We sell battery toys through toy shops, for children of three and up. Buyers keep asking for a small white humanoid robot that really walks on two legs and doesn't roll on hidden wheels.

1. Each foot leaves the floor at every step, and the arms swing with the walk.
2. It walks at 20 mm/s or more on a level, hard indoor floor, from fresh cells down to 2.4 V.
3. At most 200 mm tall, 105 mm wide across the body and 300 g with cells.
4. It runs on 3 V from replaceable AAA cells. They sit behind a cover that needs a tool to open and whose fastener can't get lost. A cell put in backwards does no harm.
5. Switched off at any point of its walk, it stays standing on a table that slopes 4 degrees.
6. It obeys our present infrared handset (38 kHz) from any side: walk, stop, sounds and lit eyes. It stops within one second of losing the signal.
7. Children will hold and twist the limbs, also while it runs. It must still walk after a 70 N pull or push on a leg or foot, and 20 N on any other part.
8. No joint may open and close a gap of 5 mm or more where a finger can enter.
9. Use is in dry rooms, with no upkeep beyond changing cells.
10. We need 30,000 a year.
11. We have an assembly hall and a toolroom. We buy from moulders, die casters, press shops, sheet-metal and tube benders, turners, spring makers, rubber and foam converters, platers, printers, board assemblers and component stockists.

## Design

**What walking asks of 250 g on two soles**

I plan on 250 g, or 2.45 N. The legs stand 19.2 mm from the centreline and each foot is 34 mm wide, so a foot's inner edge is 2.2 mm short of the middle. An upright body is therefore never over one foot, and it has to lean before the other foot can lift.

The heaviest loads come from the child. 70 N at the sole acts 41 mm below the knee, far more than walking ever gives. The handset only asks for walk and stop, so one fixed gait is enough.

**One motor and two cams**

A motor at every hip and ankle, with a balance sensor, could correct its steps. Small servos want nearly 5 V, though, and the supply is 3 V. I use one motor and one camshaft, with a cam on each end half a turn apart.

A rigid leg carried straight on a 6.5 mm crank steps 13 mm. That is 26 mm a turn, or 14 mm/s at 32 rpm, which is too slow. I let the crank pin swing a 38 mm thigh from a hip 17.5 mm below the shaft. The thigh goes 27 degrees forward and 16 back, so the knee travels 28 mm. Two steps give 56 mm a turn, and I count on about 46 after slip. The carrying leg works while the pin passes over the top, about 220 of the 360 degrees, so both feet are down at each change.

A second link, 11 mm behind the thigh, keeps the shin at a constant angle. Each cam also has a 0.9 mm eccentric that raises and lowers the hip, which lengthens the leading leg as the feet change.

**Leaning over the standing foot**

A second eccentric, of 3.4 mm, moves a rocker, a rod and a lever in the shin, which roll the foot. The drawn stroke is 13.6 degrees under load and 8 the other way. Play and give take about 4 degrees of the first. With the centre of mass some 70 mm above the ankle, the remaining 9.6 degrees shift it by 70 × sin 9.6° = 12 mm. A light spring in each shin keeps the rod pulled, so the joints always rest on the side that the weight will press.

**Torque from a can motor**

- Rolling the ankle: 2.45 N × 19.2 mm = 47 mN m. Through lever and rocker this is about 8 mN m at the camshaft.
- Lifting the hip: 2.45 × 0.9 = 2 mN m.
- Pushing the floor back at a grip of 0.8: 1.96 N × 38/24 × 6.5 = 20 mN m.

That makes 30 mN m, and I allow 50 with friction. A size 130 motor gives 0.7 mN m at 6,500 rpm. A worm drive of the same ratio, at 35 % efficiency, would leave 0.7 × 202 × 0.35 = 49 mN m and no margin. Four spur stages (10:35, 10:36, 10:40, 10:40) make 201.6:1, and at 60 % they give 85 mN m at 32 rpm. Acetal and nylon gears alternate, the middle three on 2 mm steel axles.

**When a child holds the leg**

The output gear turns freely on the shaft and is sprung against six 45-degree dogs. The spring's 8.6 N at 6.3 mm gives 54 mN m before friction. At a friction of 0.35 this becomes 54 × 1.35/0.65 = 112 mN m, and I aim for about 120. Grease on the dogs would lower it, so the slip is to be tested.

At dead centre no torque reaches this clutch, so the parts have to bear the push:

- Crank pin: 70 × 38/15.9 = 167 N. At 1.85 mm from the root of a 4 mm acetal pin this is 49 MPa, against about 65.
- Camshaft: the same force, 10.35 mm outside the bush's middle, puts about 470 MPa in the 3.2 mm clip groove. Cold-drawn C45 yields near 565.
- Parallel link: 70 × 41/9.8 = 293 N. A slanting push at the heel has a lever of up to 58 mm and gives 70 × 58/9.8 = 414 N, and an acetal blade of 3.2 × 9 mm over 38 mm would buckle at little more than 400 N. The blade is therefore about 4.2 mm thick. It can grow only forward, away from the thigh's rear wall, which makes a left and a right link. It runs half a millimetre off the line of its pins and is weakest just above the lower eye, where it is only 3.6 mm deep: there 414 N gives 27 MPa of pressure and 19 of bending, 46 MPa against about 65.

Ribs in the side cases meet the top of the thigh link just past each end of its stroke and take a share. The hip carriers are glass-filled nylon because their pins are moulded on. Rubber rings let the shoulders and elbows slip.

**Layers from the middle outward**

The gearbox fills 10 mm on each side of the centreline, and the motor reaches further out on the right. Outside it come the hip carrier, the rocker, the leg at 19.2 mm and the arm cam. The side case ends at 30 mm and the arm at 46.2 mm, so the width is 92.4 mm. A pin on top of each leg link drives the arm, which swings back as its leg goes forward.

**Shells and small parts at 30,000 a year**

This volume pays for moulds. The shells are ABS, mostly 1.5 mm thick with 1 degree of draft. Limbs split into two halves, so each half draws straight off its core. Cams, links and rods are acetal, which runs greased without bushes, except at the knee. One mould serves both arm cams and one both hands. Ankle brackets and cell contacts are stamped, and the camshaft, knee bushes and wrist pegs are turned. The brass is unleaded, since a child can touch it.

**Cells, board and leads**

Two AAA cells lie in a pack on the back. Guards beside the plus contacts keep a reversed cell from touching. The door hooks in at the bottom, and a nylon washer on the waist of its screw keeps the screw in the door. A 0.75 A resettable fuse and a slide switch follow.

The board stands in the head, with the infrared receiver looking up through a window in the crown, so no side is favoured. A step-up converter holds the logic at 3.3 V as the cells sag. Leads for supply, motor and speaker end in three plugs of different sizes, and none crosses a moving joint.

Motor, pinion, camshaft bushes, pins, rings, clips, switch, speaker and screws are all bought parts.

**Building and opening it**

1. Motor, gears and the finished camshaft go into the right gearbox half, and the left half closes it.
2. Carriers and cams follow. One flat on each shaft end sets the timing.
3. Top, chest and back go on, the last two already wired.
4. With the torso on its side, rocker, leg and arm cam drop onto their posts in view, and the side case holds them.
5. Arms, board, helmet and cells come last.

One screw frees the helmet and gives access to all the plugs.

**Check against the brief**

1. Steps and arm swing: the arms go 42 degrees forward and 24 back. I expect about 3 mm of foot lift; to be tested.
2. Speed: 29 rpm × 46 mm = 22 mm/s at 2.4 V; to be tested.
3. Size: met, under 185 mm tall against 200 and 92.4 mm wide against 105. Mass is 250 g by estimate; to be weighed.
4. Cells and cover: met. The door's screw needs a screwdriver, and its 4.5 mm washer can't pass the 2.2 mm hole. The guards stand 0.45 mm proud of the plus contacts, so a reversed cell closes no circuit.
5. Slope: about 5 degrees in mid-step by estimate; to be tested.
6. Handset, range and stopping time: to be tested with the controller's software.
7. Forced limbs: missed at the foot's side edges. The ankle drive is sized for about 20 N there; 70 N puts 70 × 17/7.5 = 159 N on the lever's 2.6 mm acetal pin, or 120 MPa. The ankle rod needs a preloaded spring that yields both ways above walking's 47 mN m and below the drive's 20 × 17 = 340 mN m, with stops at the ends of the drawn stroke; room for it has to be worked out. A level 70 N push at the sole just brings a rib at the inner shin's knee boss to the yield of ABS, and a slanting one at the heel has a longer lever, up to 58 mm. That rib must be thickened for the slanting push, once this is worked out; a sink mark may show. For 70 N sideways at the foot, the hip pin, carrier and thigh link still have to be calculated. The other limbs are to be tested. Falls are not worked out; drop tests must show that no shell breaks open to sharp edges, pins or cells.
8. Finger gaps: missed. A shallow opening stays in front of the knee. A lip must cover the knee's front through the whole swing; its shape has to be worked out. With both halves of the shin equally long, the ankle would open to 5.7 mm on its inner side at the full drawn roll. The inner half's hem hangs 1 mm lower, which leaves 4.7 mm, to be measured with the foot forced against the stops that the ankle drive still needs, and the ankle bracket is cut short on that side to clear it. I estimate under 5 mm at the hip and behind the knee; both must be measured over their full travel, and so must the elbow's slot. The upper arm keeps a steady 2.8 mm from the side case.
9. Dry rooms, no upkeep: greased plain bearings and no seals; wear is to be tested.
10. Volume: the chosen processes suit 30,000 a year. Whether the assembly hall can keep up, at 57 screws a robot, isn't shown; the time per robot has to be worked out.
11. Suppliers: met; every piece is moulded, pressed, turned, coiled, cut from rubber, board-assembled or a stock part.

The gait depends on play. Looser joints lower the foot lift and tighter ones make the robot rock, so the ankle chain's fits need watching in production.

**Open points**

The model below still lacks the changes to the ankle rod, the inner shin's rib and the knee's front. Release waits for:

- the knee's finger gap closed and those of ankle, hip and elbow measured
- the assembly time worked out
- 70 N borne by foot and leg
- the drop tests and all other tests named above passed

design.py (build123d, millimetres) builds the pieces and their assembly, and ends with product, the parts list, where each made piece names the folder of its shop programs. Its other words: bodies: what moves as one, the first standing still; joins: how the copies of a body hold; joints: a tree, each at 0 in the pose drawn; holds_by: the pair that keeps a setting, or hand, or load; flexible: thin and springy; couples: gears, screws, belts and cables; cables: drawn only; order: each copy with the way it comes from, and how far; show: about six seconds of the product at work; yearly: how many are made in a year; spec: the ratings, loads, sizes and flows of such a product; turn: leaves its place by turning; drives: what moves each axis; tools: tool points with their payload; balances: it walks, flies, swims or balances. Part 1 of 3:

FILE: design.py
"""A small two-legged walking toy. One motor turns two cams; each lifts, swings and rolls a leg, and the leg swings its arm."""

from functools import cache
from math import acos, atan2, ceil, cos, degrees, floor, hypot, pi, radians, sin, tan

from build123d import *


# Pieces that are seen from the side are drawn with X rearward, Y up and Z to the robot's left; Z is their moulds' pull.
LEFT, RIGHT = 1, -1

# Mouldings and their screws
WALL, RIB, DRAFT, PIN_DRAFT, EDGE = 1.5, 1.1, 1, 0.6, 0.8
LEAD_IN, END_PLAY, SIDE_PLAY, ROOT_R = 0.3, 0.2, 0.15, 0.5
RUN, PIN_RUN = 0.2, 0.15  # clearance on the diameter: moulding in moulding, steel in moulding
SCREW_D, PILOT_D, CLEAR_D, HEAD_D, FLANGE_D = 2, 1.6, 2.2, 3.8, 5.5
PAN_L, FLANGE_L, SUNK_L, SHORT_L, TIP_ROOM = 8, 7, 7, 6, 0.6
BOSS_D, WELL_D, RECESS_D, SEAT, SOCKET = 4.4, 6.4, 4.2, 1.3, 0.7

# Torso: heights from its underside
TORSO_X, TORSO_Y, TORSO_H, SEAM_X, SIDE_WALL = 30, 26, 72, 21, 1.4
PANEL_X, PANEL_Y, ROOF = SEAM_X - RUN, TORSO_Y - WALL, TORSO_H - WALL
TONGUE_X, TONGUE_T, TONGUES = 23, 1.2, [(10, 20), (42, 57)]
SIDE_SCREWS, ROCKER_AT = [(-11, 66.7), (11, 66.7), (20, 61.5), (20, 6), (-20, 6)], (-20, 61.5)
POST_X = TORSO_X - 1.8 - SEAT
CHEST_SCREW_Z, GRILLE_Z, GRILLE_PITCH, GRILLE_HOLE, GRILLE_R = 68, 11.5, 2.8, 1.3, 6.4
SPEAKER_D, SPEAKER_T, WIRE_CLIP_Z = 16, 3.4, 32
PACK_Y, PACK_H = 38, 77
PACK_SCREW, PACK_LUG_X = (32.8, 67.5), 19  # on each side of the pack
LUG_DEPTH, LUG_W = SUNK_L - WALL + 0.2, 4.4  # the top panel's lugs for the screws of chest and pack
KEY_Z, KEY_W, KEY_DEPTH = 48, 3, 1.6  # lugs that key chest and back to the middle case

# Cell bay, contacts and switch
CELL_L, CELL_X, CELL_Y = 44.3, 5.6, 31.1  # IEC R03 (AAA): 43.3 to 44.5 long, 10.5 across at most
STRIP_T, CONTACT_W, CONTACT_DEPTH, LEAF_W, LEAF_L, LEAF_ROOT, LEAF_R, LEAF_GAP, LEAF_ANGLE = 0.38, 9.4, 9.3, 3.6, 2.8, 8, 0.8, 0.8, 30
TAB_W, TAB_L, BARB_W, TAB_SLOT = 2.6, 4.6, 3.6, 3
CELL_SPRING_D, CELL_SPRING_WIRE, CELL_SPRING_TURNS, CELL_SPRING_FITTED, CELL_SPRING_FREE = 6, 0.5, 3, 4.3, 8
MINUS_GAP, PLUS_GAP = STRIP_T + CELL_SPRING_FITTED, STRIP_T + LEAF_R * (1 - cos(radians(LEAF_ANGLE))) + LEAF_L * sin(radians(LEAF_ANGLE))
PLUS_CONTACT, MINUS_CONTACT, BRIDGE_CONTACT = ((0,), (0,)), ((0,), ()), ((-CELL_X, CELL_X), (CELL_X,))  # cells, tongues
FUSE_PITCH, FUSE_Y, FUSE_D, FUSE_DROP = 5.1, 22.9, 6.9, 4.8
PARTITION_T, PARTITION_L, KEEPER_T, KEEPER_LAP = 1.3, 2.7, 1.25, 1.2
BAY_X, BAY_FLOOR, BAY_Z, GUARD_X, GUARD_RISE = 11.2, 25.7, 5.2, 8.6, 0.45
BAY_TOP, DOOR_Y = BAY_Z + CELL_L + MINUS_GAP + PLUS_GAP, PACK_Y - WALL
DOOR_X, DOOR_Z, DOOR_TOP, DOOR_SCREW_Z, HOOK_W, INSERT_D, INSERT_L = 12.4, 4, 63.4, 59.8, 4, 3, 4
DOOR_SCREW_L, DOOR_THREAD_L, WAIST_D, RETAINER_D, RETAINER_BORE, RETAINER_T, RETAINER_ROOM, NAIL_NOTCH = 8, 3.2, 1.4, 4.5, 1.6, 0.5, 3, (6, 1.6)
SWITCH_Z, SWITCH_Y, SWITCH_HOLES, SWITCH_THROW, KNOB = 69, 30.6, 15, 3, 3

# Head
HEAD_Y, HEAD_R, HEAD_RIM_R, HEAD_RIM, HEAD_WAIST, HEAD_BROW, HEAD_TOP = -1.5, 18, 17.1, 74.5, 91, 96.5, 113.2
EYE_X, EYE_Z, EYE_D, WINDOW, CEILING = 8.5, 90.5, 6.4, 10, 110
NECK_R, NECK_TOP, FLANGE_Z, TOP_SCREW_XY = 15.6, 76.5, 69.1, 17.5
TOP_SCREWS = [(x * TOP_SCREW_XY, y * TOP_SCREW_XY) for x in (1, -1) for y in (1, -1)]
NAPE_Z, NAPE_SEAT, NAPE_POST, HELMET_RIBS = 83, 17.2, (9.5, 15.5), (45, 135, 270)  # the helmet's screw and seats
BOARD_W, BOARD_H, BOARD_T, BOARD_R, BOARD_Y = 24, 28, 1.6, 1, -4
RECEIVER_AT, RECEIVER_W, LENS_RISE, LENS_R, PIPE_D = 22.6, 5, -BOARD_Y, 2, 3.4  # the lens lies on the head's axis
# Plugs, each of its own size so that none fits another's socket: place, ways, pitch, socket's width, height and length
PLUGS = {"Supply": (-6.2, 3, 2, 7.9, 4.8, 7.6), "Speaker": (1, 2, 1.25, 4.25, 3.5, 5.5), "Motor": (7.2, 2, 2, 5.9, 4.8, 7.6)}
PLUG_OUT, NECK_WINDOW = 2, (21, 11)

# Middle case and gearing
CASE_IN, CASE_OUT, CASE_Y, CASE_FOOT, CASE_TOP = 8.5, 10, 24.3, 1.7, 69
GEAR_ROOM = [(-15.5, 20.5), (-6.5, 14), (3.5, 14), (22.1, 29), (22.1, 43), (3.2, 64.7), (-13.6, 64.7), (-19, 51), (-19, 41), (-15.5, 33)]
CASE_SCREWS = [(-18.5, 27), (-1.5, 11), (18, 21.8), (15, 55.2)]
MOTOR_D, MOTOR_FLATS, MOTOR_L, MOTOR_FACE, MOTOR_AT = 20, 15, 25, 2.5, (-5, 56.8)  # 130 can motor
TERMINALS = [(-4, 5.8), (4, 5.8)]
PINION_TEETH, WHEEL_TEETH, MODULES, SHIFT, CENTRE_PLAY = 10, (35, 36, 40, 40), (0.5, 0.5, 0.5, 0.6), 0.3, 0.05
CENTRES = [m * (PINION_TEETH + z) / 2 + CENTRE_PLAY for m, z in zip(MODULES, WHEEL_TEETH)]
RATIOS = [z / PINION_TEETH for z in WHEEL_TEETH]
MOTOR_BOSS, MOTOR_SHAFT_L, PINION_L, SHAFT_PROUD = (6, 1.6), 9.5, 5, 2.5  # the 130's shaft, from the can's face; it stands proud of the pinion
PINION_Z = tuple(MOTOR_FACE + MOTOR_SHAFT_L - SHAFT_PROUD - back for back in (PINION_L, 0))
GEAR_Z = [(2.9, 5.9, 7.9), (0.1, 3.3, 5.3), (-3.7, 0.5, 2.7)]  # pinion's end, wheel's two faces
OUTPUT_Z, DISC_Z, DISC_R, DOG_R, DOG_H, DOGS = (-3.2, -0.2), -5.3, 8, 6.3, 0.6, 6
AXLE_D, AXLE_L, AXLE_END = 2, 16, 8.9
SHAFT_D, SHAFT_FLAT, SHAFT_END, KNURL_Z = 4, 1.3, 16.2, (-6, -3.5)
SHAFT_BUSH_D, SHAFT_BUSH_L, SHAFT_BUSH_BORE, BUSH_LIP = 7, 2, 4.05, 0.9
CLIP_Z, CLIP_GROOVE, CLIP_D, CLIP_T, CLIP_MOUTH = 6.2, 3.2, 7, 0.6, 2.7  # DIN 6799 3.2 on each side of the clutch
WASHER_BORE, WASHER_D, WASHER_T = 4.3, 9, 0.8  # ISO 7089 M4
COIL_D, COIL_WIRE, COIL_TURNS, COIL_FREE = 6, 0.55, 3, 9.5

# Cams, hip carriers and rockers; a lag is an eccentric's angle behind the crank pin, for the lift that of its thin side
CAM_AT, CRANK_R, CRANK_D, CRANK_PAD_D, CAM_SEAT, CAM_Z = (-2, 27.5), 6.5, 4, 7, CASE_OUT + END_PLAY, (13.2, 16.2)
ECCENTRIC_D, LIFT, LIFT_LAG = 9, 0.9, 225  # as the feet change, it lengthens the leading leg and shortens the trailing one
RIM_D, RIM_THROW, RIM_LAG = 16, 3.4, 64
CARRIER_Z, CARRIER_PLAY, HUB_Z = (10.1, 12.8), 0.1, (13, 23.8)
HIP_PIN_D, HIP_HUB_D, LINK_PIN_D, LINK_HUB_D, PIN_CORES = 6, 9.2, 4.4, 7, (2, 1.4)
GUIDES, STUD_D = [(-12, 3.6), (19, 4.6), (17, 32)], 4
ROCKER_BEND, ROCKER_END, ROCKER_HUB_D, ROCKER_W, PRONG = (12, -6.3), (47.8, 15), 6.2, 4.6, 2.8
# The rod pulls beside the rocker's plane and twists it: a gusset fills its neck, and a rib runs from the hub to the fork
ROCKER_GUSSET = [(4, -2), ROCKER_BEND, (27, -6), (46, 16.6), (25.5, 13.9), (16.5, -2)]
ROCKER_RIB, ROCKER_RIB_W, ROCKER_RIB_H = [(0, 0), ROCKER_BEND, (19.5, -2.5), (27, 10)], 3, 2.5
ROD_L, ROD_Z, ROD_PINS = 63.3, (5.1, 7), (3, 2.6)
# Shelves close the leg bays before and behind the thigh, to gaps under 5: each runs from the torso's rim to its lip
SHELVES, SHELF_T = [((-23, 2), (-13, 5.2)), ((23, 2), (16, 3.3))], 1.4

# Legs: Z from the leg's middle plane
LEG_X, HIP_AT, THIGH_L, THIGH_RAKE = 19.2, (CAM_AT[0], 10), 38, -6.5
LINK_GAP, LINK_T, FORK_W, RAIL_W, ARM_PIN_R, ARM_PIN_D = 11, 3, 8.6, 2.1, 30.5, 3
FORK_L, REAR_RAIL_W, STOP_L, STOP_T, STOP_PLAY = 34.5, 3, 3, 1.3, 0.2  # the fork's tip meets a stop just past each end of its stroke
# The parallel link works close to the carrier and to the shin's inner wall, so that its pins are loaded at their roots
BLADE_W, BLADE_FORWARD, BLADE_TOP, BLADE_RAMP = 4.3, 0.5, 2.8, 4
LINK_EYE_D, LINK_EYE_Z, LINK_STUD_D, LINK_POST_D = 8, (HUB_Z[0] - LEG_X, -2.6), 5.4, 6.4
# A steel strap ties the tip of the link's stud to a boss below it
STRAP_L, STRAP_WAY, STRAP_ENDS, STRAP_T, STRAP_HOLE, STRAP_Z = 9.2, -108, (7, 5.4), 0.91, STUD_D + 0.1, LINK_EYE_Z[1] + SIDE_PLAY
POST_RIB_T, POST_RIB_L = 2, 17
THIGH_X, THIGH_FRONT, THIGH_REAR, THIGH_TOP = 8.8, -6.7, 14.5, -9
THIGH_SCREWS, LINK_FLOOR, BONE_W, BONE_BACK = [(-1.3, -16), (-1.3, -27)], -0.3, 9.7, -2.5
HOOD, HOOD_FRONT = [(THIGH_REAR, -8), (16.3, -3), (16.3, 2)], -3  # the thigh's walls run on past the shelves' lips
# Behind the knee the thigh's wall runs on as a hood round the knee's axis, under the end of the shin's wall
KNEE_HOOD_R, KNEE_HOOD_GAP, REAR_WALL_END, CHEEK_H = 17, 0.6, 17.5, 7.5
KNEE_HOOD_ENDS = [(-17, 2.6), (1.5, 4.6)]  # down to what angle, and how far past the seam: it clears first the ankle lever, then its rod
SHIN_EAR = [(5.5, 5.5), (8, 9.2), (10, 9.1)]  # on the inner half, it covers the thigh's notch for the link's post
PIN_D, KNEE_PIN_L, ANKLE_PIN_L, PIN_ROOM = 2, 18, 22, 0.3
BUSH_D, BUSH_L, BUSH_SHANK_D, BUSH_BORE, KNEE_HUB_D, KNEE_HUB_L = 7.9, 13, 7, 2.1, 10.2, 5
SHIN_X, ANKLE_DROP, ANKLE_H, SHIN_HEM, INNER_HEM, ANKLE_SEATS = 11, 27, 14, 3, 4, (17, 35)  # the inner half hangs lower, as the ankle opens further there
SHIN_OUTLINE = [(-5.4, -5.4), (13.3, -25.6), (13.3, -ANKLE_DROP - SHIN_HEM), (38, -ANKLE_DROP - SHIN_HEM), (38, -19.8), (13.5, 5.5), (-2.5, 5.5), (-6.2, 1.5)]
SHIN_SCREWS, SHIN_HOLES, SMALL_HOLE = [(1.6, -9), (26.6, -15.2)], [(35, -23.4), (LINK_GAP, 0)], 1.6
LEVER_AT, LEVER_END, LEVER_ARM, LEVER_Z, LEVER_HUB_D, FOOT_PIN_D, ROLL_ARM = (31, -ANKLE_DROP), (-22, 17.5), 9, (3, 5), 4, 2.6, 7.5
STUB_D, LEVER_POST_D = 3, 5.4
SPRING_D, SPRING_WIRE, SPRING_TURNS, SPRING_FREE, SPRING_SEAT, SPRING_Z = 5, 0.35, 9, 19, (-15.2, 11.3), -2
FOOT_W, TOE, HEEL, FOOT_H, TOE_SLOPE = 34, -8, 41, 8, 2.4
PAD_T, PAD_INSET, PAD_R = 1, 0.5, 2.5
BRACKET_T, BRACKET_X, BRACKET_Y, LUG_R, RELIEF, LUG_HOLE = 0.91, (-6.5, 7), (14, 38), 2.3, 1.3, 1.99  # short on the inner side, to clear the shin's hem
SIDE_LUG_W, SIDE_LUG_TOP, SIDE_SLOT = 6, 2.8, (3.5, 2.9)  # the lever's pin fills the slot as the lug leans
FOOT_SCREWS, TOE_PEGS, TOE_PEG_D = [(0, 22.8), (0, 29.2)], [(-9, 1), (9, 1)], 2.5

# Arms: Z from the arm's middle plane
SHOULDER_AT, ARM_X, ARM_T, SHOULDER_R, ELBOW_R, ELBOW_DROP, SHOULDER_RECESS = (1, 55), 39.5, 6.7, 11.5, 9.3, 17, 6.4
ARM_CAM_Z, JOURNAL_D, SPINDLE_D, SPINDLE_END = (26.5, 28.4), 8, 4.3, 2.9
SPINDLE_FLATS, KEY_PLAY, ARM_SEAT, SHOULDER_SEAT = 3.4, 0.06, WALL, SPINDLE_END + 1  # the keyed washer's socket and its two faces
THRUST_D, THRUST_PLAY, SPIGOT_D, SPIGOT_END = 20, 0.1, 4, ARM_X - ARM_T - WALL - END_PLAY
ELBOW_BEND, ELBOW_RANGE, KNUCKLE_T, KNUCKLE_W, KNUCKLE_WAY = 30, (-20, 20), (2, 4), 12, -80  # inner and outer leaf
ARM_HOLE, ELBOW_HOLE, ARM_HOLE_D, ELBOW_HOLE_DEPTH = (0, -10.5), (-4, -23), 1.4, 0.8
ELBOW_SEAM, SEAM_W, SEAM_DEPTH = -21, 0.7, 0.4  # a seam across the arm's outer face, moulded as a groove
RING_BORE, RING_CORD, RING_SQUEEZED = 4.5, 2, 1.6
FOREARM_OUTLINE = [(-8.4, -9.2), (-6.3, -17), (-2.5, -33), (14.5, -33), (16, -14), (12.3, -1.5), (0, 0)]
WRIST_AT, CUFF_D, CUFF_L = (5, -33), 9, 2.5
FOREARM_SCREW, FOREARM_JOINT, WRIST_HEAD_D, WRIST_NECK_D, WRIST_SHANK_D, WRIST_SHANK_L = (5, -25), -2.2, 7, 4.5, 3, 5
HAND_W, HAND_T, HAND_L, HAND_R, HAND_WALL, HAND_REACH, HAND_NECK_D, FINGER_GAP = 13, 12, 19, 1.2, 2.4, (5.6, 15.5), 7.2, 4.6


def swing(p, angle, about=(0, 0)):
    """The point p turned by angle, and laid off from about."""
    c, s = cos(radians(angle)), sin(radians(angle))
    return about[0] + p[0] * c - p[1] * s, about[1] + p[0] * s + p[1] * c


def bearing(a, b):
    return degrees(atan2(b[1] - a[1], b[0] - a[0]))


def meet(a, ra, b, rb):
    """The point ra from a and rb from b, on the left of the way from a to b."""
    d = hypot(b[0] - a[0], b[1] - a[1])
    return swing((ra, 0), bearing(a, b) + degrees(acos((ra * ra + d * d - rb * rb) / (2 * d * ra))), a)


# Gear centres, from the motor to the camshaft
FIRST_AT, THIRD_AT = swing((CENTRES[0], 0), -109, MOTOR_AT), swing((CENTRES[3], 0), 32, CAM_AT)
AXLES = [FIRST_AT, meet(FIRST_AT, CENTRES[1], THIRD_AT, CENTRES[2]), THIRD_AT]
CRANK = {RIGHT: 347.5, LEFT: 167.5}  # the crank pins as the robot stands, from the rear over the top


class Stride:
    """Where one side's links stand at an angle of its crank."""

    def __init__(self, crank):
        self.crank, self.pin = crank, swing((CRANK_R, 0), crank, CAM_AT)
        self.hip = (HIP_AT[0], HIP_AT[1] - LIFT * sin(radians(crank - LIFT_LAG)))
        self.fork = bearing(self.hip, self.pin)
        self.thigh = self.fork - 90 + THIGH_RAKE
        self.knee = swing((0, -THIGH_L), self.thigh, self.hip)
        self.arm_pin = swing((ARM_PIN_R, 0), self.fork, self.hip)
        self.arm = bearing(SHOULDER_AT, self.arm_pin) + 90
        self.rim = swing((RIM_THROW, 0), crank - RIM_LAG, CAM_AT)
        self.rocker = bearing(ROCKER_AT, self.rim)
        self.rod_top, pivot = swing(ROCKER_END, self.rocker, ROCKER_AT), swing(LEVER_AT, 0, self.knee)
        self.rod_foot = meet(pivot, hypot(*LEVER_END), self.rod_top, ROD_L)
        self.lever = bearing(pivot, self.rod_foot) - bearing((0, 0), LEVER_END)
        self.lean = -degrees(atan2(LEVER_ARM * sin(radians(self.lever)), ROLL_ARM))  # the foot's roll, outer edge up: 13.6 degrees as it carries, of which play and give take 4; -8 as it swings


POSE = {side: Stride(crank) for side, crank in CRANK.items()}
ROLL = POSE[RIGHT].lean
STROKE = [limit(map(Stride, range(360)), key=lambda p: p.thigh) for limit in (min, max)]  # the leg fully forward, and fully back
SHIN_BACK = bearing(*SHIN_OUTLINE[4:6]) - 90  # square to the shin's rear wall


def spring_ends(side):
    """The ankle spring's seats, on the lever and on the shin's rear wall, and its fitted length."""
    seat = swing(SPRING_SEAT, POSE[side].lever, LEVER_AT)
    seat = swing((SPRING_D / 2 * abs(sin(radians(POSE[side].lever))), 0), SHIN_BACK, seat)
    length = swing(SHIN_OUTLINE[4], -SHIN_BACK)[0] - WALL - 0.05 - swing(seat, -SHIN_BACK)[0]
    return seat, swing((length, 0), SHIN_BACK, seat), length


STUDS = [swing(p, 0, HIP_AT) for p in GUIDES]
STRAP_SCREWS = [swing((along, 0), STRAP_WAY, (LINK_GAP, 0)) for along in (0, STRAP_L)]
LINK_TOP = (HIP_AT[0] + LINK_GAP, HIP_AT[1])


# Sketches and features that many pieces share

def outline(points, r=0):
    with BuildSketch() as s:
        Polygon(*points, align=None)
        if r:
            fillet(s.vertices(), r)
    return s.sketch


def rect(x0, x1, y0, y1, r=0):
    return outline([(x0, y0), (x1, y0), (x1, y1), (x0, y1)], r)


def disc(at, d):
    with BuildSketch() as s:
        with Locations(at):
            Circle(d / 2)
    return s.sketch


def bar(a, da, b, db=None):
    """A link's outline round two eyes."""
    ra, rb, way = da / 2, (db or da) / 2, bearing(a, b)
    flank = degrees(acos((ra - rb) / hypot(b[0] - a[0], b[1] - a[1])))
    with BuildSketch() as s:
        with BuildLine():
            near = ThreePointArc(*(swing((ra, 0), way + t, a) for t in (flank, 180, -flank)))
            far = ThreePointArc(*(swing((rb, 0), way + t, b) for t in (-flank, 0, flank)))
            Line(near @ 1, far @ 0)
            Line(far @ 1, near @ 0)
        make_face()
    return s.sketch


def region(*shapes, inset=0, plus=(), less=()):
    """Outlines joined, drawn in by inset, and then added to and cut."""
    with BuildSketch() as s:
        add(list(shapes))
        if inset:
            offset(amount=-inset, kind=Kind.INTERSECTION)
        for shape in plus:
            add(shape)
        for shape in less:
            add(shape, mode=Mode.SUBTRACT)
    return s.sketch


def prism(sketch, z0, z1, taper=0, edge=0):
    """The sketch drawn from z0 to z1, narrowing by taper, with its far edge rounded."""
    way = 1 if z1 > z0 else -1
    with BuildPart() as p:
        extrude(Pos(0, 0, z0) * sketch, abs(z1 - z0), dir=(0, 0, way))
        if taper:
            draft([f for f in p.faces() if abs(f.normal_at().Z) < 0.5], Plane((0, 0, z0), z_dir=(0, 0, way)), taper)
        if edge:
            fillet(p.edges().group_by(Axis.Z)[-1 if way > 0 else 0], edge)
    return p.part


def pad(sketch, z0, z1, taper=0, edge=0):
    add(prism(sketch, z0, z1, taper, edge))


def pocket(sketch, z0, z1, taper=0, edge=0):
    add(prism(sketch, z0, z1, taper, edge), mode=Mode.SUBTRACT)


def turned(profile):
    """A body round Z through (diameter, z) from one end to the other."""
    with BuildPart() as p:
        with BuildSketch(Plane.XZ):
            Polygon((0, profile[0][1]), *((d / 2, z) for d, z in profile), (0, profile[-1][1]), align=None)
        revolve(axis=Axis.Z)
    return p.part


def rounds(places, profile, mode=Mode.ADD):
    body = turned(profile)
    with Locations(*places):
        add(body, mode=mode)


def pins(places, d, root, tip, taper=0, lead=LEAD_IN):
    """Round posts, d across at the tip, which has a lead-in."""
    back = lead if root > tip else -lead
    end = [(d, tip + back), (d - 2 * lead, tip)] if lead else [(d, tip)]
    rounds(places, [(d + 2 * abs(tip - root) * tan(radians(taper)), root), *end])


def loaded_pin(at, d, root, tip, taper=0):
    """A pin that stands up from root with a radius there, d across at the tip."""
    r = d / 2 + (tip - root - ROOT_R) * tan(radians(taper))
    with BuildPart() as p:
        with BuildSketch(Plane.XZ):
            with BuildLine():
                shank = Polyline((r + ROOT_R, root), (0, root), (0, tip), (d / 2 - LEAD_IN, tip), (d / 2, tip - LEAD_IN), (r, root + ROOT_R))
                RadiusArc(shank @ 1, shank @ 0, -ROOT_R)
            make_face()
        revolve(axis=Axis.Z)
    return Pos(at) * p.part


def bores(places, d, mouth, end, taper=0, lead=LEAD_IN):
    """Holes, d across at the far end, with a lead-in at the mouth."""
    wide, step = d + 2 * abs(end - mouth) * tan(radians(taper)), lead if end > mouth else -lead
    start = [(wide + 2 * lead, mouth), (wide, mouth + step)] if lead else [(wide, mouth)]
    rounds(places, [*start, (d, end)], Mode.SUBTRACT)


def pilots(places, mouth, end, lead=LEAD_IN):
    """Drafted holes for 2 mm tapping screws."""
    bores(places, PILOT_D - abs(end - mouth) * tan(radians(PIN_DRAFT)), mouth, end, PIN_DRAFT, lead)


def bosses(places, root, tip, bottom, d=BOSS_D):
    pins(places, d, root, tip, PIN_DRAFT)
    pilots(places, tip, bottom)


def wells(places, face, tip, socket=SOCKET, d=WELL_D, recess=RECESS_D):
    """Sunk seats for screw heads; the boss that meets one at tip is located by its socket."""
    way = 1 if face > tip else -1
    pins(places, d, face - way * RIB, tip - way * socket, DRAFT, 0)
    bores(places, recess, face, tip + way * SEAT, DRAFT, 0)
    bores(places, CLEAR_D, tip + way * SEAT, tip, lead=0)
    if socket:
        bores(places, BOSS_D + RUN, tip - way * socket, tip, lead=0)


def countersinks(places, face, back):
    way = 1 if face > back else -1
    rounds(places, [(HEAD_D + 0.2, face), (CLEAR_D, face - way * 0.9), (CLEAR_D, back)], Mode.SUBTRACT)


def half_shell(shape, depth, room=None, wall=WALL):
    """A tray that stands on Z = 0, outside at depth."""
    pad(shape, 0, depth, DRAFT, EDGE)
    pocket(room or region(shape, inset=wall), 0, depth - (wall if depth > 0 else -wall), DRAFT)


def handed(piece, side, about=Plane.XY):
    return piece if side == LEFT else mirror(piece, about)


def gear_outline(teeth, module, shift):
    """Involute teeth of 20 degrees, the first on +X."""
    pitch = module * teeth / 2
    base, root, tip = pitch * cos(radians(20)), pitch + module * (shift - 1.25), pitch + module * (shift + (1 - shift / 6))
    involute = lambda a: tan(a) - a
    half = lambda r: degrees((pi / 2 + 2 * shift * tan(radians(20))) / teeth + involute(radians(20)) - involute(acos(min(base / r, 1))))
    foot = max(base, root)
    with BuildSketch() as s:
        with BuildLine():
            for a in (360 * k / teeth for k in range(teeth)):
                at = lambda r, hand: swing((r, 0), a + hand * half(r))
                for hand in (-1, 1):
                    ThreePointArc(*(at(r, hand) for r in (foot, (foot + tip) / 2, tip)))
                    if foot > root:
                        Line(at(root, hand), at(foot, hand))
                Line(at(tip, -1), at(tip, 1))
                Line(at(root, 1), swing((root, 0), a + 360 / teeth - half(root)))
        make_face()
    return s.sketch


def can_outline(grow=0):
    """The section of a 130 motor."""
    with BuildSketch() as s:
        Circle(MOTOR_D / 2 + grow)
        Rectangle(2 * MOTOR_D, MOTOR_FLATS + 2 * grow, mode=Mode.INTERSECT)
    return s.sketch


def flat_outline(grow=0):
    """The section of the camshaft's ends."""
    return region(disc((0, 0), SHAFT_D + 2 * grow), less=[rect(SHAFT_FLAT + grow, SHAFT_D, -SHAFT_D, SHAFT_D)])


def strip(line, thick):
    """A wall's section, between a line and the same line shifted by thick."""
    return outline([*line, *((x + thick[0], y + thick[1]) for x, y in line[::-1])])


def coil(d, wire, length):
    with BuildPart() as p:
        pad(region(disc((0, 0), d), less=[disc((0, 0), d - 2 * wire)]), 0, length)
    return p.part


# Middle case

@cache
def make_case_half(side):
    """A plate with the gear room's wall inside, and outside the shelves, and the posts and studs for carrier, rocker, arm cam and side case."""
    room, pilot_end = outline(GEAR_ROOM, 3), POST_X + SEAT - PAN_L - TIP_ROOM
    stud_top, bush_seat, boss_d = CARRIER_Z[1] + CARRIER_PLAY, CASE_OUT - SHAFT_BUSH_L, MOTOR_BOSS[0]
    keys = [rect(y - KEY_DEPTH, y + KEY_DEPTH, KEY_Z - (KEY_W + RUN) / 2, KEY_Z + (KEY_W + RUN) / 2) for y in (-CASE_Y, CASE_Y)]
    with BuildPart() as p:
        pad(region(rect(-CASE_Y, CASE_Y, CASE_FOOT, CASE_TOP, 1.5), less=keys), CASE_IN, CASE_OUT)
        pad(region(room, inset=-1.4), CASE_IN, 0, DRAFT)
        pad(rect(2.3 - CASE_Y, CASE_Y - 1.5, CASE_FOOT, CASE_FOOT + 1.4), CASE_IN, 0, DRAFT)  # a floor keeps fingers from speaker and leads
        pocket(room, 0, CASE_IN, DRAFT)
        pins(STUDS, STUD_D, CASE_IN, stud_top - FLANGE_L - 0.3, lead=0)
        # The camshaft's bush is pressed in from outside, up to a lip
        pins([CAM_AT], SHAFT_BUSH_D + 3.6, CASE_IN, bush_seat - BUSH_LIP, lead=0)
        bores([CAM_AT], SHAFT_BUSH_D - 0.04, CASE_OUT, bush_seat)
        bores([CAM_AT], SHAFT_D + 1, bush_seat, bush_seat - BUSH_LIP, lead=0)
        for line, (y, z) in zip(SHELVES, SIDE_SCREWS[:2:-1]):
            pad(region(strip(line, (0, SHELF_T)), rect(y - 1.6, y + 1.6, z - 2.4, z - 1.2)), CASE_OUT, POST_X - SOCKET - 0.3, PIN_DRAFT)
        bosses(SIDE_SCREWS, CASE_OUT, POST_X, pilot_end)
        bosses([ROCKER_AT], CASE_OUT, POST_X, pilot_end, STUD_D)
        bores([*SIDE_SCREWS[1:], ROCKER_AT], 1.6, CASE_IN, pilot_end - WALL, PIN_DRAFT, 0)
        pins(STUDS, STUD_D, CASE_OUT, stud_top, PIN_DRAFT)
        pilots(STUDS, stud_top, stud_top - FLANGE_L - 0.3)
        if side == LEFT:
            wells(CASE_SCREWS, CASE_OUT, 0)
            for at, (_, _, face) in zip(AXLES, GEAR_Z):
                pins([at], 4.2, CASE_IN, face + END_PLAY, PIN_DRAFT, 0)
                bores([at], AXLE_D + 0.05, face + END_PLAY, AXLE_END + 0.1)
            # A collar, open only toward the gears, pilots the motor's boss and holds its face; a rib keeps the can from turning
            wheels = [disc(at, module * (teeth + 2) + 0.6) for at, module, teeth in zip(AXLES[:2], MODULES, WHEEL_TEETH)]
            pad(region(disc(MOTOR_AT, boss_d + 3.6), Pos(MOTOR_AT) * rect(-1, 1, 4, 8.6), less=wheels), CASE_IN, MOTOR_FACE + END_PLAY, DRAFT)
            pad(Pos(MOTOR_AT) * rect(-0.8, 0.8, MOTOR_FLATS / 2 + 0.1, 8.4), MOTOR_FACE + END_PLAY, END_PLAY)
            bores([MOTOR_AT], boss_d + 0.1, MOTOR_FACE + END_PLAY, PINION_Z[0] - END_PLAY)
            bores([MOTOR_AT], boss_d + 1, CASE_OUT, PINION_Z[0] - END_PLAY, PIN_DRAFT, 0)
            pins([SHOULDER_AT], SPIGOT_D, CASE_OUT, SPIGOT_END, PIN_DRAFT)
            bores([SHOULDER_AT], 1.6, CASE_IN, CASE_OUT + 10, PIN_DRAFT, 0)
        else:
            pins(CASE_SCREWS, BOSS_D, CASE_IN, 0, PIN_DRAFT)
            pilots(CASE_SCREWS, 0, CASE_IN)
            # The wall steps back round each boss, for the other half's socket
            for at in CASE_SCREWS:
                pocket(region(disc(at, WELL_D + 0.4), less=[disc(at, BOSS_D)]), 0, SOCKET + END_PLAY)
            for at, (end, _, _) in zip(AXLES, GEAR_Z):
                pins([at], 4.2, CASE_IN, END_PLAY - end, PIN_DRAFT, 0)
                bores([at], AXLE_D + 0.05, END_PLAY - end, AXLE_L - AXLE_END + PIN_ROOM)
            # The motor's cup, with windows for its rear bush and terminals, and a notch for its leads
            bottom = MOTOR_L - MOTOR_FACE
            pad(Pos(MOTOR_AT) * can_outline(1.55), CASE_OUT, bottom + 1.2, PIN_DRAFT)
            pocket(Pos(MOTOR_AT) * can_outline(0.25), CASE_IN, bottom, PIN_DRAFT)
            pins([SHOULDER_AT], SPIGOT_D, bottom + 1.2, SPIGOT_END, PIN_DRAFT)
            pocket(Pos(MOTOR_AT) * region(disc((0, 0), 10.3), rect(-5.6, 5.6, 2.5, 7.1, 0.8)), bottom, bottom + 2.2)
            pocket(rect(-6, 4, CASE_TOP - 2.7, CASE_TOP + 1, 0.8), CASE_IN, CASE_OUT)
    return handed(p.part, side)


@cache
def make_motor():
    with BuildPart() as p:
        pad(can_outline(), 0, -MOTOR_L)
        pins([(0, 0)], 10, -MOTOR_L, -MOTOR_L - 2, lead=0)
        pins([(0, 0)], MOTOR_BOSS[0], 0, MOTOR_BOSS[1], lead=0)
        for x, y in TERMINALS:
            pad(rect(x - 0.9, x + 0.9, y - 0.2, y + 0.2), -MOTOR_L, -MOTOR_L - 3)
        bores([(0, 0)], AXLE_D + 0.04, MOTOR_BOSS[1], -MOTOR_L - 1, lead=0)
    return p.part


@cache
def make_motor_shaft():
    with BuildPart() as p:
        pins([(0, 0)], AXLE_D, -MOTOR_L - 0.9, MOTOR_SHAFT_L, lead=0.2)
    return p.part


@cache
def make_pinion():
    """Pressed to its depth by a hollow punch that bottoms on the shaft's end; it then overlaps the first wheel by 1.4 or more on each side."""
    with BuildPart() as p:
        pad(gear_outline(PINION_TEETH, MODULES[0], 0), *PINION_Z)
        bores([(0, 0)], AXLE_D - 0.02, *PINION_Z)  # pressed on the motor's knurled shaft; the knurl is not drawn
    return p.part


@cache
def make_gear(stage):
    """The wheel of one stage with the pinion of the next; the first wheel is not shifted, as it meets a stock pinion."""
    end, back, face = GEAR_Z[stage]
    with BuildPart() as p:
        pad(gear_outline(WHEEL_TEETH[stage], MODULES[stage], -SHIFT if stage else 0), back, face)
        pad(gear_outline(PINION_TEETH, MODULES[stage + 1], SHIFT), back, end)
        bores([(0, 0)], AXLE_D + PIN_RUN, end, face)
    return p.part


def clutch_dogs(grow, mode):
    dog = prism(rect(DOG_R - 1.4 - grow, DOG_R + 1.4 + grow, -1.3 - grow, 1.3 + grow), OUTPUT_Z[0], OUTPUT_Z[0] + DOG_H + grow, 45)
    with PolarLocations(0, DOGS):
        add(dog, mode=mode)


@cache
def make_output_gear():
    with BuildPart() as p:
        pad(gear_outline(WHEEL_TEETH[3], MODULES[3], -SHIFT), *OUTPUT_Z)
        clutch_dogs(0.02, Mode.SUBTRACT)
        bores([(0, 0)], SHAFT_D + PIN_RUN, *OUTPUT_Z)
    return p.part


@cache
def make_clutch_disc():
    """Its dogs drive the camshaft, and ride out of the output gear at about 120 mN m. Its hub is pressed up to a clip, which takes the spring's thrust."""
    with BuildPart() as p:
        pad(disc((0, 0), 2 * DISC_R), DISC_Z, OUTPUT_Z[0])
        pins([(0, 0)], CLIP_D, DISC_Z, -CLIP_Z, lead=0)
        clutch_dogs(0, Mode.ADD)
        bores([(0, 0)], SHAFT_D - 0.06, -CLIP_Z, OUTPUT_Z[0])  # pressed on the knurl
    return p.part


COIL_FITTED = CLIP_Z - WASHER_T - OUTPUT_Z[1]


@cache
def make_clutch_spring():
    """Presses with 7.5 N, and with 8.6 N as the dogs ride out."""
    return coil(COIL_D, COIL_WIRE, COIL_FITTED)


@cache
def make_camshaft():
    """One flat at each end, both in one plane: each cam goes on in one way only."""
    with BuildPart() as p:
        for end in (1, -1):
            pins([(0, 0)], SHAFT_D, 0, end * SHAFT_END)
            pocket(region(disc((0, 0), 2 * SHAFT_D), less=[disc((0, 0), CLIP_GROOVE)]), end * (CLIP_Z - 0.1), end * (CLIP_Z + CLIP_T))
            pocket(rect(SHAFT_FLAT, SHAFT_D, -SHAFT_D, SHAFT_D), end * CAM_SEAT, end * SHAFT_END)
    return p.part


@cache
def make_camshaft_bush():
    with BuildPart() as p:
        pins([(0, 0)], SHAFT_BUSH_D, 0, -SHAFT_BUSH_L, lead=0.2)
        bores([(0, 0)], SHAFT_BUSH_BORE, -SHAFT_BUSH_L, 0, lead=0.2)
    return p.part


@cache
def make_cam(side):
    """An eccentric that lifts the hip, another that works the rocker, and a crank pin that swings the leg. The hole's flat sets the cams half a turn apart."""
    key, rim, crank, pad_top = Rot(0, 0, CRANK[RIGHT] - CRANK[side]), swing((RIM_THROW, 0), -RIM_LAG), (CRANK_R, 0), LEG_X - LINK_T / 2 - END_PLAY
    with BuildPart() as p:
        # The crank pin stands on a wide pad, trimmed to the rim so that the rocker's fork passes over it
        pins([crank], CRANK_PAD_D, CAM_Z[1] - LEAD_IN, pad_top, lead=0)
        add(loaded_pin(crank, CRANK_D, pad_top, LEG_X + LINK_T / 2 + 0.6))
        add(prism(disc(rim, RIM_D), 0, TORSO_X), mode=Mode.INTERSECT)
        pins([rim], RIM_D, CAM_Z[0] - END_PLAY, CAM_Z[1])
        pins([swing((-LIFT, 0), -LIFT_LAG)], ECCENTRIC_D, CAM_Z[0] - END_PLAY, CAM_SEAT)
        pocket(key * flat_outline(-0.025), CAM_SEAT, CAM_Z[1])  # pressed up to the flat's shoulder; the leg link keeps it there
        pocket(key * flat_outline(LEAD_IN - 0.025), CAM_SEAT, CAM_SEAT + LEAD_IN, 45)
    return handed(p.part, side)


@cache
def make_carrier(side):
    """Slides up and down on three studs as the eccentric turns in its window, and carries the two hip pins; it is glass-filled for their sake."""
    rise = CAM_AT[1] - HIP_AT[1]
    wide, high = ECCENTRIC_D / 2 + LIFT + 0.6, (ECCENTRIC_D + RUN) / 2
    slots = [bar((y, z - LIFT - 0.05), STUD_D + RUN, (y, z + LIFT + 0.05)) for y, z in GUIDES]
    plate = outline([(-15.7, -1), (-7, -1), (-4, -3.8), (14, -3.8), (17, 0), (22.7, 0), (22.7, 9), (20.7, 14), (20.7, 36.6), (13, 36.6), (6, 26), (-9, 26), (-15.7, 9)], 2)
    with BuildPart() as p:
        pad(region(plate, less=[rect(-wide, wide, rise - high, rise + high, 2), *slots]), *CARRIER_Z)
        for at, d, core in zip(((0, 0), (LINK_GAP, 0)), (HIP_PIN_D, LINK_PIN_D), PIN_CORES):
            add(loaded_pin(at, d, CARRIER_Z[1], HUB_Z[1], PIN_DRAFT))
            bores([at], core, CARRIER_Z[0], HUB_Z[1] - 4, PIN_DRAFT, 0)
    return handed(p.part, side)


@cache
def make_rocker(side):
    """Its arm bends round the motor and its fork lies round the cam; the rear prong lifts the ankle rod."""
    reach, gap = hypot(ROCKER_AT[0] - CAM_AT[0], ROCKER_AT[1] - CAM_AT[1]), RIM_D + RUN
    root, tip, side_of = (reach - RIM_THROW - 0.4, 0), reach + RIM_THROW + 1, (gap + PRONG) / 2
    prongs = [bar((root[0], y), PRONG, (tip, y)) for y in (side_of, -side_of)]
    yoke = region(disc(root, gap + 2 * PRONG), less=[rect(root[0], 2 * tip, -tip, tip)])
    fork_at, heel = (root[0] - 6, -6), (root[0] - 8, 7)
    arm = [disc((0, 0), ROCKER_HUB_D), bar((0, 0), ROCKER_W, ROCKER_BEND), bar(ROCKER_BEND, ROCKER_W, fork_at, 8), bar(fork_at, 8, heel, 6), bar(heel, 6, ROCKER_END), bar((tip, side_of), PRONG, ROCKER_END, 6),
           outline([heel, (tip, side_of), ROCKER_END]), outline(ROCKER_GUSSET)]
    rib = [bar(a, ROCKER_RIB_W, b) for a, b in zip(ROCKER_RIB, ROCKER_RIB[1:])]
    hub_end = POST_X - SOCKET - END_PLAY
    with BuildPart() as p:
        pad(region(yoke, *prongs, *arm, less=[bar(root, gap, (2 * tip, 0))]), *CAM_Z)
        pad(region(*rib), CAM_Z[0], CAM_Z[0] - ROCKER_RIB_H, PIN_DRAFT)
        pins([(0, 0)], ROCKER_HUB_D, CAM_Z[0], CASE_OUT + END_PLAY, lead=0)
        pins([(0, 0)], ROCKER_HUB_D - 0.25, CAM_Z[1], hub_end, PIN_DRAFT, 0)
        bores([(0, 0)], STUD_D + RUN, CASE_OUT + END_PLAY, hub_end, PIN_DRAFT, 0)
        pins([ROCKER_END], 3.9, CAM_Z[1], LEG_X + ROD_Z[0] - SIDE_PLAY, PIN_DRAFT, 0)
        pins([ROCKER_END], ROD_PINS[0], CAM_Z[1], ARM_CAM_Z[1])
    return handed(p.part, side)


# Legs

@cache
def make_leg_link(side):
    """The thigh's bone: its fork rides on the crank pin, and the pin at its top swings the arm. Rails stiffen it sideways"""
    rake, half, inner = Rot(0, 0, -THIGH_RAKE), FORK_W / 2, FORK_W / 2 - RAIL_W
    rise, throw, knee, rail_top = CAM_AT[1] - HIP_AT[1], CRANK_R + LIFT + 0.3, (0, -THIGH_L), HUB_Z[1] - LEG_X
    hub, bone = disc((0, 0), HIP_HUB_D), bar((0, 0), HIP_HUB_D, knee, BONE_W)
    rear_rail = region(rect(inner, inner + REAR_RAIL_W, 1.5 - THIGH_L, -1), less=[disc(knee, BUSH_D + 0.4)])
    frame = region(hub, rake * rect(-half, half, 0, FORK_L), rect(-half, half, -12.5, 0), rear_rail)
    windows = [rake * rect(-inner, inner, *ends, 1) for ends in ((HIP_HUB_D / 2, ARM_PIN_R - 1.8), (ARM_PIN_R + 1.8, FORK_L + 2))] + [rect(-inner, inner, -13, -HIP_HUB_D / 2)]
    slot = lambda grow: rake * bar((0, rise - throw), CRANK_D + RUN + 2 * grow, (0, rise + throw))
    with BuildPart() as p:
        pad(region(frame, bone, disc(knee, KNEE_HUB_D)), -LINK_T / 2, LINK_T / 2)
        pad(bone, -LINK_T / 2, BONE_BACK)
        pad(region(frame, less=windows), LINK_T / 2, rail_top, PIN_DRAFT)
        pad(region(hub, rear_rail), -LINK_T / 2, HUB_Z[0] - LEG_X, PIN_DRAFT)
        pins([knee], KNEE_HUB_D, -KNEE_HUB_L / 2, KNEE_HUB_L / 2, lead=0)
        pins([swing((0, ARM_PIN_R), -THIGH_RAKE)], ARM_PIN_D, 0, ARM_CAM_Z[1] - LEG_X)
        pocket(slot(0), -LINK_T / 2, LINK_T / 2)
        pocket(slot(LEAD_IN), -LINK_T / 2, LEAD_IN - LINK_T / 2, 45)
        hip_bore(HIP_PIN_D)
        bores([knee], BUSH_SHANK_D - 0.04, KNEE_HUB_L / 2, -KNEE_HUB_L / 2)  # the knurled knee bush is pressed in up to its head
        bores(THIGH_SCREWS, BOSS_D + RUN, LINK_T / 2, LINK_FLOOR, lead=0)
        bores(THIGH_SCREWS, CLEAR_D, LINK_FLOOR, BONE_BACK, lead=0)
    return handed(p.part, side)


def hip_bore(pin_d):
    bores([(0, 0)], pin_d + RUN, HUB_Z[0] - LEG_X, HUB_Z[1] - LEG_X, PIN_DRAFT)


@cache
def make_parallel_link(side):
    """Keeps the shin at its angle to the torso. A push on the foot gives it up to six times that force, so its web is a deep blade, thicker toward the front, where the thigh has room"""
    end, (back, face), clear = (0, -THIGH_L), LINK_EYE_Z, LINK_EYE_D / 2 + END_PLAY - THIGH_L
    over_eye = Plane.YZ * outline([(-2 * THIGH_L, face), (clear, face), (clear + BLADE_RAMP, BLADE_TOP), (-2 * THIGH_L, BLADE_TOP)])
    with BuildPart() as p:
        pad(region(Pos(-BLADE_FORWARD, 0) * bar((0, 0), BLADE_W, end), disc(end, LINK_EYE_D)), back, BLADE_TOP, PIN_DRAFT)
        extrude(over_eye, LINK_EYE_D, both=True, mode=Mode.SUBTRACT)
        pins([(0, 0)], LINK_HUB_D - 0.2, back, HUB_Z[1] - LEG_X, PIN_DRAFT, 0)
        hip_bore(LINK_PIN_D)
        bores([end], LINK_STUD_D + RUN, back, face)
    return handed(p.part, side)


@cache
def make_link_strap():
    """Keeps the parallel link on its stud in the shin, and holds that stud's free end"""
    with BuildPart() as p:
        pad(region(bar((0, 0), STRAP_ENDS[0], (STRAP_L, 0), STRAP_ENDS[1]), less=[disc((0, 0), STRAP_HOLE), disc((STRAP_L, 0), CLEAR_D)]), 0, STRAP_T)
    return p.part


@cache
def make_knee_bush():
    """Turns on the knee pin; its shank is knurled where the leg link sits."""
    end, head = BUSH_L / 2, KNEE_HUB_L / 2
    with BuildPart() as p:
        add(turned([(BUSH_SHANK_D - 2 * LEAD_IN, -end), (BUSH_SHANK_D, LEAD_IN - end), (BUSH_SHANK_D, head), (BUSH_D, head), (BUSH_D, end)]))
        bores([(0, 0)], BUSH_BORE, -end, end, lead=0)
    return p.part


@cache
def make_ankle_rod(side):
    """Bowed forward, so that it passes down inside the thigh"""
    end = (0, -ROD_L)
    web = outline([(-2.4, 0), (-9.8, -22), (-7.8, -41.5), (-2.3, -49.5), (-2.1, -ROD_L), (2.1, -ROD_L), (2.3, -50), (-2.9, -42.5), (-5, -23), (2.4, 0)], 1)
    with BuildPart() as p:
        pad(region(web, disc((0, 0), 5.6), disc(end, 5)), *ROD_Z)
        pins([(0, 0)], 5.4, ROD_Z[1], ARM_CAM_Z[1] - LEG_X, lead=0)
        bores([(0, 0)], ROD_PINS[0] + RUN, ROD_Z[0], ARM_CAM_Z[1] - LEG_X)
        bores([end], ROD_PINS[1] + RUN, *ROD_Z)
    return handed(p.part, side)


@cache
def make_ankle_lever(side):
    """The rod lifts its long end, and its short pin the outer side of the foot. It turns in both halves of the shin"""
    finger, bend, half = (-LEVER_ARM, 0), (-LEVER_ARM - 0.6, 7), SPRING_D / 2 + END_PLAY
    seat, stub_end = Pos(SPRING_SEAT) * Rot(0, 0, SHIN_BACK), PIN_D / 2 + 0.3
    cup = rect(-RIB, 1.6, -half - RIB, half + RIB)
    with BuildPart() as p:
        pad(region(disc((0, 0), 5.4), bar((-0.5, -0.5), 3.6, LEVER_END, 4.8), bar(finger, 3.8, bend), bar(finger, 3.8, (0, 0)), outline([(0, 0), bend, finger]), seat * cup), *LEVER_Z)
        pad(seat * region(cup, less=[rect(0, 2, -half, half)]), LEVER_Z[0], SPRING_Z - SPRING_D / 2, PIN_DRAFT)
        pad(seat * rect(-0.5, 1.6, -RIB / 2, RIB / 2), LEVER_Z[0], SPRING_Z + half)
        pins([LEVER_END], ROD_PINS[1], LEVER_Z[1], SHIN_X - WALL - 0.3)
        pins([finger], FOOT_PIN_D + 1, LEVER_Z[1], ROLL_ARM - 1.3, lead=0)
        pins([finger], FOOT_PIN_D, LEVER_Z[1], ROLL_ARM + 1.5)
        pins([(0, 0)], STUB_D, LEVER_Z[0], stub_end)
        pins([(0, 0)], LEVER_HUB_D, LEVER_Z[1], SHIN_X + SIDE_PLAY)
        pilots([(0, 0)], SHIN_X + SIDE_PLAY, SHIN_X + SIDE_PLAY - FLANGE_L - TIP_ROOM, lead=0)
    return handed(p.part, side)


@cache
def make_ankle_spring(side):
    """Keeps the rod pulled with 0.7 to 1.5 N, so that every joint from cam to lever lies as the robot's weight will press it. Both legs have the same spring"""
    return coil(SPRING_D, SPRING_WIRE, spring_ends(side)[2])


def thigh_outline(outer):
    """The outer half ends in a cheek beside the knee's hood; the inner one is notched for the parallel link's post."""
    cheek = [(4.5, 0.5), (KNEE_HOOD_R + 0.6, -0.5), (THIGH_REAR, CHEEK_H)]
    hem = [(THIGH_FRONT, 2), (-3.2, 2), (-1.6, 3), (1.6, 3)] + (cheek if outer else [(4, 3), (THIGH_REAR, 3)])
    top = [(THIGH_REAR, THIGH_TOP + 3), (10, -1), (THIGH_FRONT, -1)] if outer else [(THIGH_REAR, THIGH_TOP), (THIGH_FRONT, THIGH_TOP)]
    return outline([(y, z - THIGH_L) for y, z in hem] + top, 1)


def knee_hood(end, top):
    """The thigh's rear wall from top above the knee, and its arc round the knee down to the angle end."""
    corner = lambda inset: (THIGH_REAR - inset, ((KNEE_HOOD_R - inset) ** 2 - (THIGH_REAR - inset) ** 2) ** 0.5)
    with BuildSketch() as s:
        with BuildLine():
            outside, inside = (RadiusArc(corner(inset), swing((KNEE_HOOD_R - inset, 0), end), KNEE_HOOD_R - inset) for inset in (0, WALL))
            Polyline(outside @ 0, (THIGH_REAR, top), (THIGH_REAR - WALL, top), inside @ 0)
            Line(outside @ 1, inside @ 1)
        make_face()
    return Pos(0, -THIGH_L) * s.sketch

def post_notch():
    """What the parallel link's post sweeps in the inner thigh's side."""
    (x, y), r = swing((LINK_GAP, 0), -STROKE[0].thigh), LINK_POST_D / 2 + 0.5
    return Pos(0, -THIGH_L) * rect(x - r, KNEE_HOOD_R + r, -r, y + r, r)


@cache
def make_thigh_half(side, outer):
    """A channel that is screwed round the leg link."""
    way = 1 if outer else -1
    ends = [rect(10, 18, THIGH_TOP, 4), rect(10, 18, -THIGH_L - 4, REAR_WALL_END - THIGH_L)] if outer else []
    with BuildPart() as p:
        half_shell(thigh_outline(outer), way * THIGH_X, region(rect(THIGH_FRONT + WALL, THIGH_REAR - WALL, -THIGH_L - 4, 4), *ends))
        if outer:
            bosses(THIGH_SCREWS, THIGH_X - WALL, LINK_FLOOR, THIGH_X - WALL)
        else:
            wells(THIGH_SCREWS, -THIGH_X, BONE_BACK, 0, WELL_D - 0.2)
            # The hood clears the carrier on one side and the rod on the other
            pad(rect(THIGH_FRONT, THIGH_FRONT + WALL, THIGH_TOP - 2, HOOD_FRONT), 0, HUB_Z[0] - LEG_X + END_PLAY, DRAFT)
            pad(strip([(THIGH_REAR, THIGH_TOP - 2), *HOOD], (-WALL, 0)), 0, HUB_Z[0] - LEG_X + END_PLAY, DRAFT)
            pad(strip(HOOD, (-WALL, 0)), 0, ROD_Z[0] - 0.5, DRAFT)
            # The knee's hood reaches across the seam, and leaves only a slit for the rod
            pocket(post_notch(), -THIGH_X, 0)
            pad(knee_hood(KNEE_HOOD_ENDS[0][0], 10), 0, -THIGH_X, DRAFT)
            for end, reach in KNEE_HOOD_ENDS:
                pad(knee_hood(end, REAR_WALL_END - END_PLAY), 0, reach, DRAFT)
        for y, z in THIGH_SCREWS:
            pad(rect(THIGH_FRONT + 1, y - 2.2, z - RIB / 2, z + RIB / 2), way * (THIGH_X - WALL), (LINK_T / 2 if outer else BONE_BACK) + way * END_PLAY, PIN_DRAFT)
    return handed(p.part, side)


def ankle_pin_seat():
    middle = sum(ANKLE_SEATS) / 2
    return Pos(middle, -ANKLE_DROP) * Rot(0, 90, 0) * turned([(PIN_D + PIN_RUN, z * (ANKLE_PIN_L / 2 + PIN_ROOM)) for z in (-1, 1)])


@cache
def make_shin_half(side, outer):
    """The two halves hold the knee pin, and the ankle pin turns in them. They are open at the knee and over the foot."""
    way, hem = 1 if outer else -1, -ANKLE_DROP - (SHIN_HEM if outer else INNER_HEM)
    lower = [*SHIN_OUTLINE[:2], *((y, hem) for y, _ in SHIN_OUTLINE[2:4]), SHIN_OUTLINE[4]]
    shape = outline(SHIN_OUTLINE if outer else [*lower, *SHIN_EAR[::-1], *SHIN_OUTLINE[6:]], 1.2)
    wall_end = KNEE_HOOD_R + KNEE_HOOD_GAP
    inside = way * (SHIN_X - WALL)
    knee = outline([(-7.2, -8.3), (-2.6, -4.1), (16, -3), (wall_end, -1.4), (wall_end, 0.7), (22, 4.4), (14, 12), (-10, 12), (-10, -4)])
    seats = [rect(10, ANKLE_SEATS[0], hem - 1, -ANKLE_DROP + 2.2), rect(ANKLE_SEATS[1], 40, hem - 1, -ANKLE_DROP + 2.2)]
    seat, half = swing(SPRING_SEAT, 0, LEVER_AT), SPRING_D / 2 + END_PLAY
    spring, back = Pos(seat) * Rot(0, 0, SHIN_BACK), swing(SHIN_OUTLINE[4], -SHIN_BACK)[0] - swing(seat, -SHIN_BACK)[0] - 1
    with BuildPart() as p:
        half_shell(shape, way * SHIN_X, region(shape, inset=WALL, plus=[knee, rect(*ANKLE_SEATS, hem - 2, hem + 3)], less=seats))
        add(ankle_pin_seat(), mode=Mode.SUBTRACT)
        pins([(0, 0)], 4.8, inside, way * (BUSH_L / 2 + SIDE_PLAY), lead=0)
        pad(bar((0, 0), WALL, SHIN_SCREWS[0]), inside, way * (BUSH_L / 2 + 0.5), PIN_DRAFT)  # steadies the knee's boss
        bores([(0, 0)], PIN_D + 0.05, way * (BUSH_L / 2 + SIDE_PLAY), way * (KNEE_PIN_L / 2 + PIN_ROOM))
        if outer:
            bosses(SHIN_SCREWS, inside, 0, inside)
            pins([LEVER_AT], 2 * SHIN_HEM - 0.15, inside, LEVER_Z[1] + SIDE_PLAY, PIN_DRAFT, 0)
            bores([LEVER_AT], LEVER_HUB_D + RUN, LEVER_Z[1] + SIDE_PLAY, SHIN_X)
            pad(spring * rect(back - 3.5, back, -RIB / 2, RIB / 2), inside, SPRING_Z + half + END_PLAY, PIN_DRAFT)
            bores(SHIN_HOLES, SMALL_HOLE, SHIN_X, inside, lead=0)
            pocket(region(disc(SHIN_SCREWS[0], WELL_D + 0.4), less=[disc(SHIN_SCREWS[0], BOSS_D)]), 0, SOCKET + END_PLAY)
        else:
            pad(Pos(SHIN_SCREWS[1]) * Rot(0, 0, SHIN_BACK) * rect(0, 4, -3.2, 3.2), inside, 0, PIN_DRAFT)
            # The ankle spring lies on a rib, between two cheeks
            pad(spring * rect(-3.5, back, -RIB / 2, RIB / 2), inside, SPRING_Z - half, PIN_DRAFT)
            for cheek in (rect(back - 3.5, back, half, half + RIB), rect(back - 3.5, back, -half, -half - WALL)):
                pad(spring * cheek, inside, 0, PIN_DRAFT)
            wells(SHIN_SCREWS, -SHIN_X, 0)
            # The lever's post, slotted for the ankle pin
            pins([LEVER_AT], LEVER_POST_D - 0.2, inside, LEVER_Z[0] - SIDE_PLAY, PIN_DRAFT, 0)
            bores([LEVER_AT], STUB_D + RUN - 0.2, LEVER_Z[0] - SIDE_PLAY, inside, PIN_DRAFT, 0)
            pocket(Pos(LEVER_AT) * rect(-3, 3, -PIN_D / 2 - END_PLAY, PIN_D / 2 + END_PLAY), -PIN_D / 2 - END_PLAY, LEVER_Z[0], -PIN_DRAFT)
            bores(SHIN_HOLES[:1], SMALL_HOLE, -SHIN_X, inside, lead=0)
            # The parallel link's stud on its low post, and the strap's boss; ribs lead their pull to the front wall and the screw's well
            (stud, anchor), seat_z, screw_z = STRAP_SCREWS, LINK_EYE_Z[0] - SIDE_PLAY, STRAP_Z + STRAP_T
            rib = lambda start: Pos(stud) * Rot(0, 0, STRAP_WAY) * rect(start, POST_RIB_L, -POST_RIB_T / 2, POST_RIB_T / 2)
            pad(region(disc(stud, LINK_POST_D + 0.1), rib(0)), inside, seat_z, PIN_DRAFT)
            pad(region(rib(LINK_EYE_D / 2 + 0.4), disc(anchor, BOSS_D), rect(SHIN_SCREWS[0][0] + 2.6, anchor[0], anchor[1] - RIB / 2, anchor[1] + RIB / 2)), inside, STRAP_Z, PIN_DRAFT)
            add(loaded_pin(stud, LINK_STUD_D, seat_z, STRAP_Z))
            pins([stud], STUD_D, STRAP_Z, screw_z - 0.1, lead=0.1)
            for at, mouth in ((stud, screw_z - 0.1), (anchor, STRAP_Z)):
                pilots([at], mouth, screw_z - FLANGE_L - TIP_ROOM)
    return handed(p.part, side)


# Feet: X to the robot's left, Y rearward from the knee, Z up from the floor

LUG_RISE = ANKLE_H - FOOT_H - 2 * BRACKET_T
END_BENDS = ANKLE_SEATS[0] + END_PLAY + 2 * BRACKET_T, ANKLE_SEATS[1] - END_PLAY - 2 * BRACKET_T
SIDE_BEND, SIDE_LUG_Y = ROLL_ARM - 1.5 * BRACKET_T, LEVER_AT[0] - LEVER_ARM


def bracket_base():
    near, far, inset = END_BENDS[0] + 0.5, END_BENDS[1] - 0.5, LUG_R + RELIEF
    front, rear = SIDE_LUG_Y - SIDE_LUG_W / 2, SIDE_LUG_Y + SIDE_LUG_W / 2
    return [(BRACKET_X[0], BRACKET_Y[0]), (-inset, BRACKET_Y[0]), (-inset, near), (-LUG_R, near), (-LUG_R, END_BENDS[0]), (LUG_R, END_BENDS[0]), (LUG_R, near), (inset, near),
            (inset, front), (SIDE_BEND, front), (SIDE_BEND, rear), (SIDE_BEND - 0.5, rear), (SIDE_BEND - 0.5, rear + RELIEF), (BRACKET_X[1], rear + RELIEF), (BRACKET_X[1], BRACKET_Y[1]),
            (inset, BRACKET_Y[1]), (inset, far), (LUG_R, far), (LUG_R, END_BENDS[1]), (-LUG_R, END_BENDS[1]), (-LUG_R, far), (-inset, far), (-inset, BRACKET_Y[1]), (BRACKET_X[0], BRACKET_Y[1])]


def flange(flat, width, thick, radius, angle):
    """A tab that is bent up about a line along X; its flat outline runs from the bend along +Y."""
    hinge = Axis((0, 0, thick + radius), (1, 0, 0))
    with BuildPart() as p:
        revolve(Plane.XZ * rect(-width / 2, width / 2, 0, thick), hinge, angle)
        add(prism(flat, 0, thick).rotate(hinge, angle))
    return p.part


def end_lug():
    return region(rect(-LUG_R, LUG_R, 0, LUG_RISE), disc((0, LUG_RISE), 2 * LUG_R), less=[disc((0, LUG_RISE), LUG_HOLE)])
